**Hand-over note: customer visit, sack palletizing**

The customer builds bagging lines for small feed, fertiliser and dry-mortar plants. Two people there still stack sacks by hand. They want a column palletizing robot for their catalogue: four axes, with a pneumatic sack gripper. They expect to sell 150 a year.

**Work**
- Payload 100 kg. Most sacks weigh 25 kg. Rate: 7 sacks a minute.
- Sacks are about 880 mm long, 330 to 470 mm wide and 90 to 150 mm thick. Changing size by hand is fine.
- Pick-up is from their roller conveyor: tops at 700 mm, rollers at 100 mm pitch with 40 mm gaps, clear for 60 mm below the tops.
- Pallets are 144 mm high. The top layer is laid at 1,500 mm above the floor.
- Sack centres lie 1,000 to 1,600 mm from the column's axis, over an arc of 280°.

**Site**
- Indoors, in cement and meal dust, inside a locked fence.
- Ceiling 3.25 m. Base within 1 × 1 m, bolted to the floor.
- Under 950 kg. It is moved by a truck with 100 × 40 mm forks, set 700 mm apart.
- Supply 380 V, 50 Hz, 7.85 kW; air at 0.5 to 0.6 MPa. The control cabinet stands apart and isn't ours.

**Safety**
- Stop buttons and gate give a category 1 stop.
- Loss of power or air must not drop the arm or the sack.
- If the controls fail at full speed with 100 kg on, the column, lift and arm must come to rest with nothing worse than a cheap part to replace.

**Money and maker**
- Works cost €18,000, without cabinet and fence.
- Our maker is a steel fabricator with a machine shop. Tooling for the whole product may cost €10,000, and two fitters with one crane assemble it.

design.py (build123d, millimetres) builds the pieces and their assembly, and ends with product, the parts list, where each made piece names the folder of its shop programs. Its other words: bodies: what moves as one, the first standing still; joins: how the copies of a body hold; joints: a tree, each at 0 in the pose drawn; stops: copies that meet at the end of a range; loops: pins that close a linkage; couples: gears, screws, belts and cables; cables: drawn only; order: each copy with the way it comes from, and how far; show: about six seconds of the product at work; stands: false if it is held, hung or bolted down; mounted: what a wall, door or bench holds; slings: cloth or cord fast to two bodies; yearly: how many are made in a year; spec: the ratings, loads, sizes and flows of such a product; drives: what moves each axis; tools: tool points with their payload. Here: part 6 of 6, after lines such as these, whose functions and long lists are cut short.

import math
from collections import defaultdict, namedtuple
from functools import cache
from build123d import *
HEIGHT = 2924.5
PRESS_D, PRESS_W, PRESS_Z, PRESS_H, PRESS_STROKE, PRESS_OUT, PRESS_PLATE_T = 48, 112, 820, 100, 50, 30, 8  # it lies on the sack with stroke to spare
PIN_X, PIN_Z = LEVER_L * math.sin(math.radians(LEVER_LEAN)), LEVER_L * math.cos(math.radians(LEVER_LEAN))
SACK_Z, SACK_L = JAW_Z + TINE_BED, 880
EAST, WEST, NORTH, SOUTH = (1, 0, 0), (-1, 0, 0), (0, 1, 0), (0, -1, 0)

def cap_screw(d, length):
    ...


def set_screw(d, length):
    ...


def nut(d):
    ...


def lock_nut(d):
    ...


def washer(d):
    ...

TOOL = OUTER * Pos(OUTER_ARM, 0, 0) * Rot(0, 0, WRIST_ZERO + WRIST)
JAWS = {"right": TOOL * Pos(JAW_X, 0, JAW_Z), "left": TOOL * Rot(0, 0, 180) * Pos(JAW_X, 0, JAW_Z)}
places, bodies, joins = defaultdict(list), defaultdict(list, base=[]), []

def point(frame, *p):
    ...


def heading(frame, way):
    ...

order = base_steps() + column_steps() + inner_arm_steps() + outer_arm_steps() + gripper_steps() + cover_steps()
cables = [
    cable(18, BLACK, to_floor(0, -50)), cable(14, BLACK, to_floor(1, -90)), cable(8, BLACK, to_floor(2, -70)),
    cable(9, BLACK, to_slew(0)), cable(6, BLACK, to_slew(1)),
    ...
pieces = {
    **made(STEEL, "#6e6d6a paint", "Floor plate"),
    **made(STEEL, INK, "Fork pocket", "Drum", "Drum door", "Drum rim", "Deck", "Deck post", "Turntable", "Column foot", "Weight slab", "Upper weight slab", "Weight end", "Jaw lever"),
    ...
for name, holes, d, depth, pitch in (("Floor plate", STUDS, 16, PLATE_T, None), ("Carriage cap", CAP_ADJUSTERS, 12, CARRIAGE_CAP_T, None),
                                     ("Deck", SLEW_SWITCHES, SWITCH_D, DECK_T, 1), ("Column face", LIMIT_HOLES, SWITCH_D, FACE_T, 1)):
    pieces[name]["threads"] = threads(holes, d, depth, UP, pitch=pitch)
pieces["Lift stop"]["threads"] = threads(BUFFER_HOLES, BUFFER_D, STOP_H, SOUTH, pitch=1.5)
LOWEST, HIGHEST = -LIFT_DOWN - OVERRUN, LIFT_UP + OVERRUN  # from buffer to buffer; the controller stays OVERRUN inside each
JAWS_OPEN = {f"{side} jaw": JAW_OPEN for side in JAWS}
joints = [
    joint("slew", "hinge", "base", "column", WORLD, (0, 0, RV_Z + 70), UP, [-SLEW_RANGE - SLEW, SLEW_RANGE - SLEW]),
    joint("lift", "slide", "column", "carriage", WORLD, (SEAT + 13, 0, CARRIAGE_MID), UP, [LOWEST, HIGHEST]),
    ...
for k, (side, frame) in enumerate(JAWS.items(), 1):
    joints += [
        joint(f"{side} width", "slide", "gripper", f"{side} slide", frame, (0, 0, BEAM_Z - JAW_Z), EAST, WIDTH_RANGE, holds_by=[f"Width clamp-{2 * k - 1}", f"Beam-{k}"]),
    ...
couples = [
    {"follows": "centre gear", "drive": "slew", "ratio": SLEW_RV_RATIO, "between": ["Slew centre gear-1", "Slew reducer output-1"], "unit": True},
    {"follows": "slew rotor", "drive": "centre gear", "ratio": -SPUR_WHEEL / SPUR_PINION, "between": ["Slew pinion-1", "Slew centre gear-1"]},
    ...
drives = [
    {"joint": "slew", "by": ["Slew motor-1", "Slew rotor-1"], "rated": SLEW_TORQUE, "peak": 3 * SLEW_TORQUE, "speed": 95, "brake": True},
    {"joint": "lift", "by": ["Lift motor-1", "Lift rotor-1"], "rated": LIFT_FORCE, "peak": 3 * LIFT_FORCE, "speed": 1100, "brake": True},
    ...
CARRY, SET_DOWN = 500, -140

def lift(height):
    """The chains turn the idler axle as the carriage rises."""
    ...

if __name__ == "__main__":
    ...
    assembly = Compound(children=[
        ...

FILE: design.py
        *[place * lock_nut(6) for place in places["Lock nut M6"]],  # Lock nut M6
        *[place * lock_nut(10) for place in places["Lock nut M10"]],  # Lock nut M10
        *[place * lock_nut(12) for place in places["Lock nut M12"]],  # Lock nut M12
        *[place * nut(12) for place in places["Nut M12"]],  # Nut M12
        *[place * nut(16) for place in places["Nut M16"]],  # Nut M16
        *[place * cap_screw(4, 6) for place in places["Screw M4x6"]],  # Screw M4x6
        *[place * cap_screw(4, 8) for place in places["Screw M4x8"]],  # Screw M4x8
        *[place * cap_screw(4, 12) for place in places["Screw M4x12"]],  # Screw M4x12
        *[place * cap_screw(4, 25) for place in places["Screw M4x25"]],  # Screw M4x25
        *[place * cap_screw(5, 10) for place in places["Screw M5x10"]],  # Screw M5x10
        *[place * cap_screw(5, 20) for place in places["Screw M5x20"]],  # Screw M5x20
        *[place * cap_screw(5, 25) for place in places["Screw M5x25"]],  # Screw M5x25
        *[place * cap_screw(5, 40) for place in places["Screw M5x40"]],  # Screw M5x40
        *[place * cap_screw(6, 8) for place in places["Screw M6x8"]],  # Screw M6x8
        *[place * cap_screw(6, 10) for place in places["Screw M6x10"]],  # Screw M6x10
        *[place * cap_screw(6, 12) for place in places["Screw M6x12"]],  # Screw M6x12
        *[place * cap_screw(6, 16) for place in places["Screw M6x16"]],  # Screw M6x16
        *[place * cap_screw(6, 20) for place in places["Screw M6x20"]],  # Screw M6x20
        *[place * cap_screw(6, 25) for place in places["Screw M6x25"]],  # Screw M6x25
        *[place * cap_screw(6, 35) for place in places["Screw M6x35"]],  # Screw M6x35
        *[place * cap_screw(6, 40) for place in places["Screw M6x40"]],  # Screw M6x40
        *[place * cap_screw(6, 45) for place in places["Screw M6x45"]],  # Screw M6x45
        *[place * cap_screw(8, 20) for place in places["Screw M8x20"]],  # Screw M8x20
        *[place * cap_screw(8, 25) for place in places["Screw M8x25"]],  # Screw M8x25
        *[place * cap_screw(8, 30) for place in places["Screw M8x30"]],  # Screw M8x30
        *[place * cap_screw(8, 35) for place in places["Screw M8x35"]],  # Screw M8x35
        *[place * cap_screw(10, 20) for place in places["Screw M10x20"]],  # Screw M10x20
        *[place * cap_screw(10, 30) for place in places["Screw M10x30"]],  # Screw M10x30
        *[place * cap_screw(10, 35) for place in places["Screw M10x35"]],  # Screw M10x35
        *[place * cap_screw(10, 80) for place in places["Screw M10x80"]],  # Screw M10x80
        *[place * cap_screw(12, 30) for place in places["Screw M12x30"]],  # Screw M12x30
        *[place * cap_screw(12, 35) for place in places["Screw M12x35"]],  # Screw M12x35
        *[place * cap_screw(12, 45) for place in places["Screw M12x45"]],  # Screw M12x45
        *[place * cap_screw(12, 55) for place in places["Screw M12x55"]],  # Screw M12x55
        *[place * set_screw(6, 6) for place in places["Set screw M6x6"]],  # Set screw M6x6
        *[place * set_screw(6, 8) for place in places["Set screw M6x8"]],  # Set screw M6x8
        *[place * set_screw(6, 12) for place in places["Set screw M6x12"]],  # Set screw M6x12
        *[place * set_screw(8, 10) for place in places["Set screw M8x10"]],  # Set screw M8x10
        *[place * washer(6) for place in places["Washer M6"]],  # Washer M6
        *[place * washer(8) for place in places["Washer M8"]],  # Washer M8
        *[place * washer(16) for place in places["Washer M16"]],  # Washer M16
    ])

product = {
    "name": "Column palletizing robot with sack gripper",
    "yearly": 150,
    "pieces": pieces,
    "bodies": dict(bodies),
    "joins": joins,
    "joints": joints,
    "couples": couples,
    "drives": drives,
    "loops": [{"between": [f"{side} rod", f"{side} jaw"], "at": point(frame, PIN_X, 0, PIN_Z), "axis": heading(frame, SOUTH)} for side, frame in JAWS.items()],
    "stops": [{"joint": "lift", "at": LOWEST, "between": ["Striker-1", "Buffer-1"]}, {"joint": "lift", "at": HIGHEST, "between": ["Striker-2", "Buffer-3"]}],
    "slings": [[f"{name}-1", "column", "carriage"] for name in ("Lower bellows", "Upper bellows", "Energy chain")],  # the bellows fold and the chain's links hinge; none stops the lift
    "tools": [{"on": "Tool plate-1", "at": point(TOOL, 0, 0, SACK_Z), "payload_kg": 100}],
    # Supply: the cabinet, which is left out, takes 380 V 50 Hz, 7.85 kW (16 A), and holds the breakers, the PLC, four servo drives with overload trips, a fused 24 V 10 A supply and
    #   the safety relay.
    # Stop (category 1): stop buttons and gate open the safety relay. The drives brake slew, elbow and wrist at peak torque (slew with 100 kg: 0.35 s, 16 degrees), and the lift on a
    #   ramp of 5 m/s2 (0.22 s, 121 mm), which keeps the counterweight's chains taut; after 0.5 s the relay's delayed contacts take the torque off and drop the slew and lift brakes.
    # Stop (category 0): if a limit switch trips, or the mains, a drive or an encoder fails, the torque goes off and both brakes drop at once (slew: 1690 N m, 28 degrees), and normally
    #   closed relays short the elbow and wrist motors over resistors. The lift's buffers and the slew's and elbow's stops take the full speed with 100 kg without help from a brake.
    #   The robot works inside a fence, whose gate stays locked until all axes stand still.
    # Limits: the controller keeps gripper and sack off the column and the energy chain, the lift to 5 m/s2, and a load of 100 kg to 0.6 g sideways. It lifts a sack, and moves slew,
    #   elbow or wrist, only with both jaws shut and locked and the air above 0.45 MPa. With no sack in the gripper the lift may also run with both jaws open: down over a sack on the
    #   conveyor, and up from one that it has laid.
    # Supply socket, 16 A a pole: drive 1 to the slew motor (4 x 1.5 mm2, 5 A, 15 A peak); drive 2, on two poles a phase, to the lift motor (4 x 1.5 mm2, 8 A, 24 A peak); each with
    #   its brake relay's 24 V 0.9 A on a pair in the same cable; drive 3 to the elbow motor (4 x 1 mm2, 4.5 A, 14 A peak); drive 4 to the wrist motor (4 x 0.75 mm2, 2.5 A, 8 A peak).
    # Earth: from the socket's leading pole, 4 mm2 to a screw of its own on base, turntable and inner arm, and from a second screw there to the outer arm; each motor also has
    #   the fourth core of its cable.
    # Signal socket: a shielded 5 V 0.2 A lead from each drive to its encoder; 24 V leads from the lift's and the slew's two limit switches each to the safety relay, and
    #   from a PLC output to the lubricator; a 24 V 2 A IO-Link cable through the beige hose to the valve block's plug. It works the six coils, and brings back the pressure switch
    #   and the six reed switches: each jaw open and shut, press raised and on the sack.
    # Air coupling: 0.5 to 0.6 MPa from the cell's lockable dump valve, in an 8 mm tube through the same hose to the valves, and from them to both ends of each cylinder. Each jaw's
    #   cylinder locks itself as the jaw shuts: lock and air hold 283 N m, and a stop at 1 g with 100 kg asks 193. A check valve on the closing port keeps the air in if the supply
    #   fails or a tube comes off; the silencers' needles are set to 0.4 s a stroke, and the press's two flow controls to 150 mm/s.
    "cables": cables,
    "order": order,
    "show": [
        {"move": lift(CARRY), "seconds": 1},
        {"move": {"slew": 85, "elbow": 100, "wrist": -120}, "seconds": 2},
        {"move": lift(SET_DOWN), "seconds": 1.2},
        {"move": {**JAWS_OPEN, "press": PRESS_OUT}, "seconds": 0.5},
        {"move": {"sack": SACK_Z + SET_DOWN - 1}, "seconds": 0.4},
        {"move": {**lift(300), "sack": SACK_Z + 300 - 1}, "seconds": 1},
    ],
    "stands": False,
    "mounted": ["Floor plate-1"],
    "spec": {"grams": 820000, "size": [None, None, HEIGHT], "volts": 380, "watts": 7850},
}
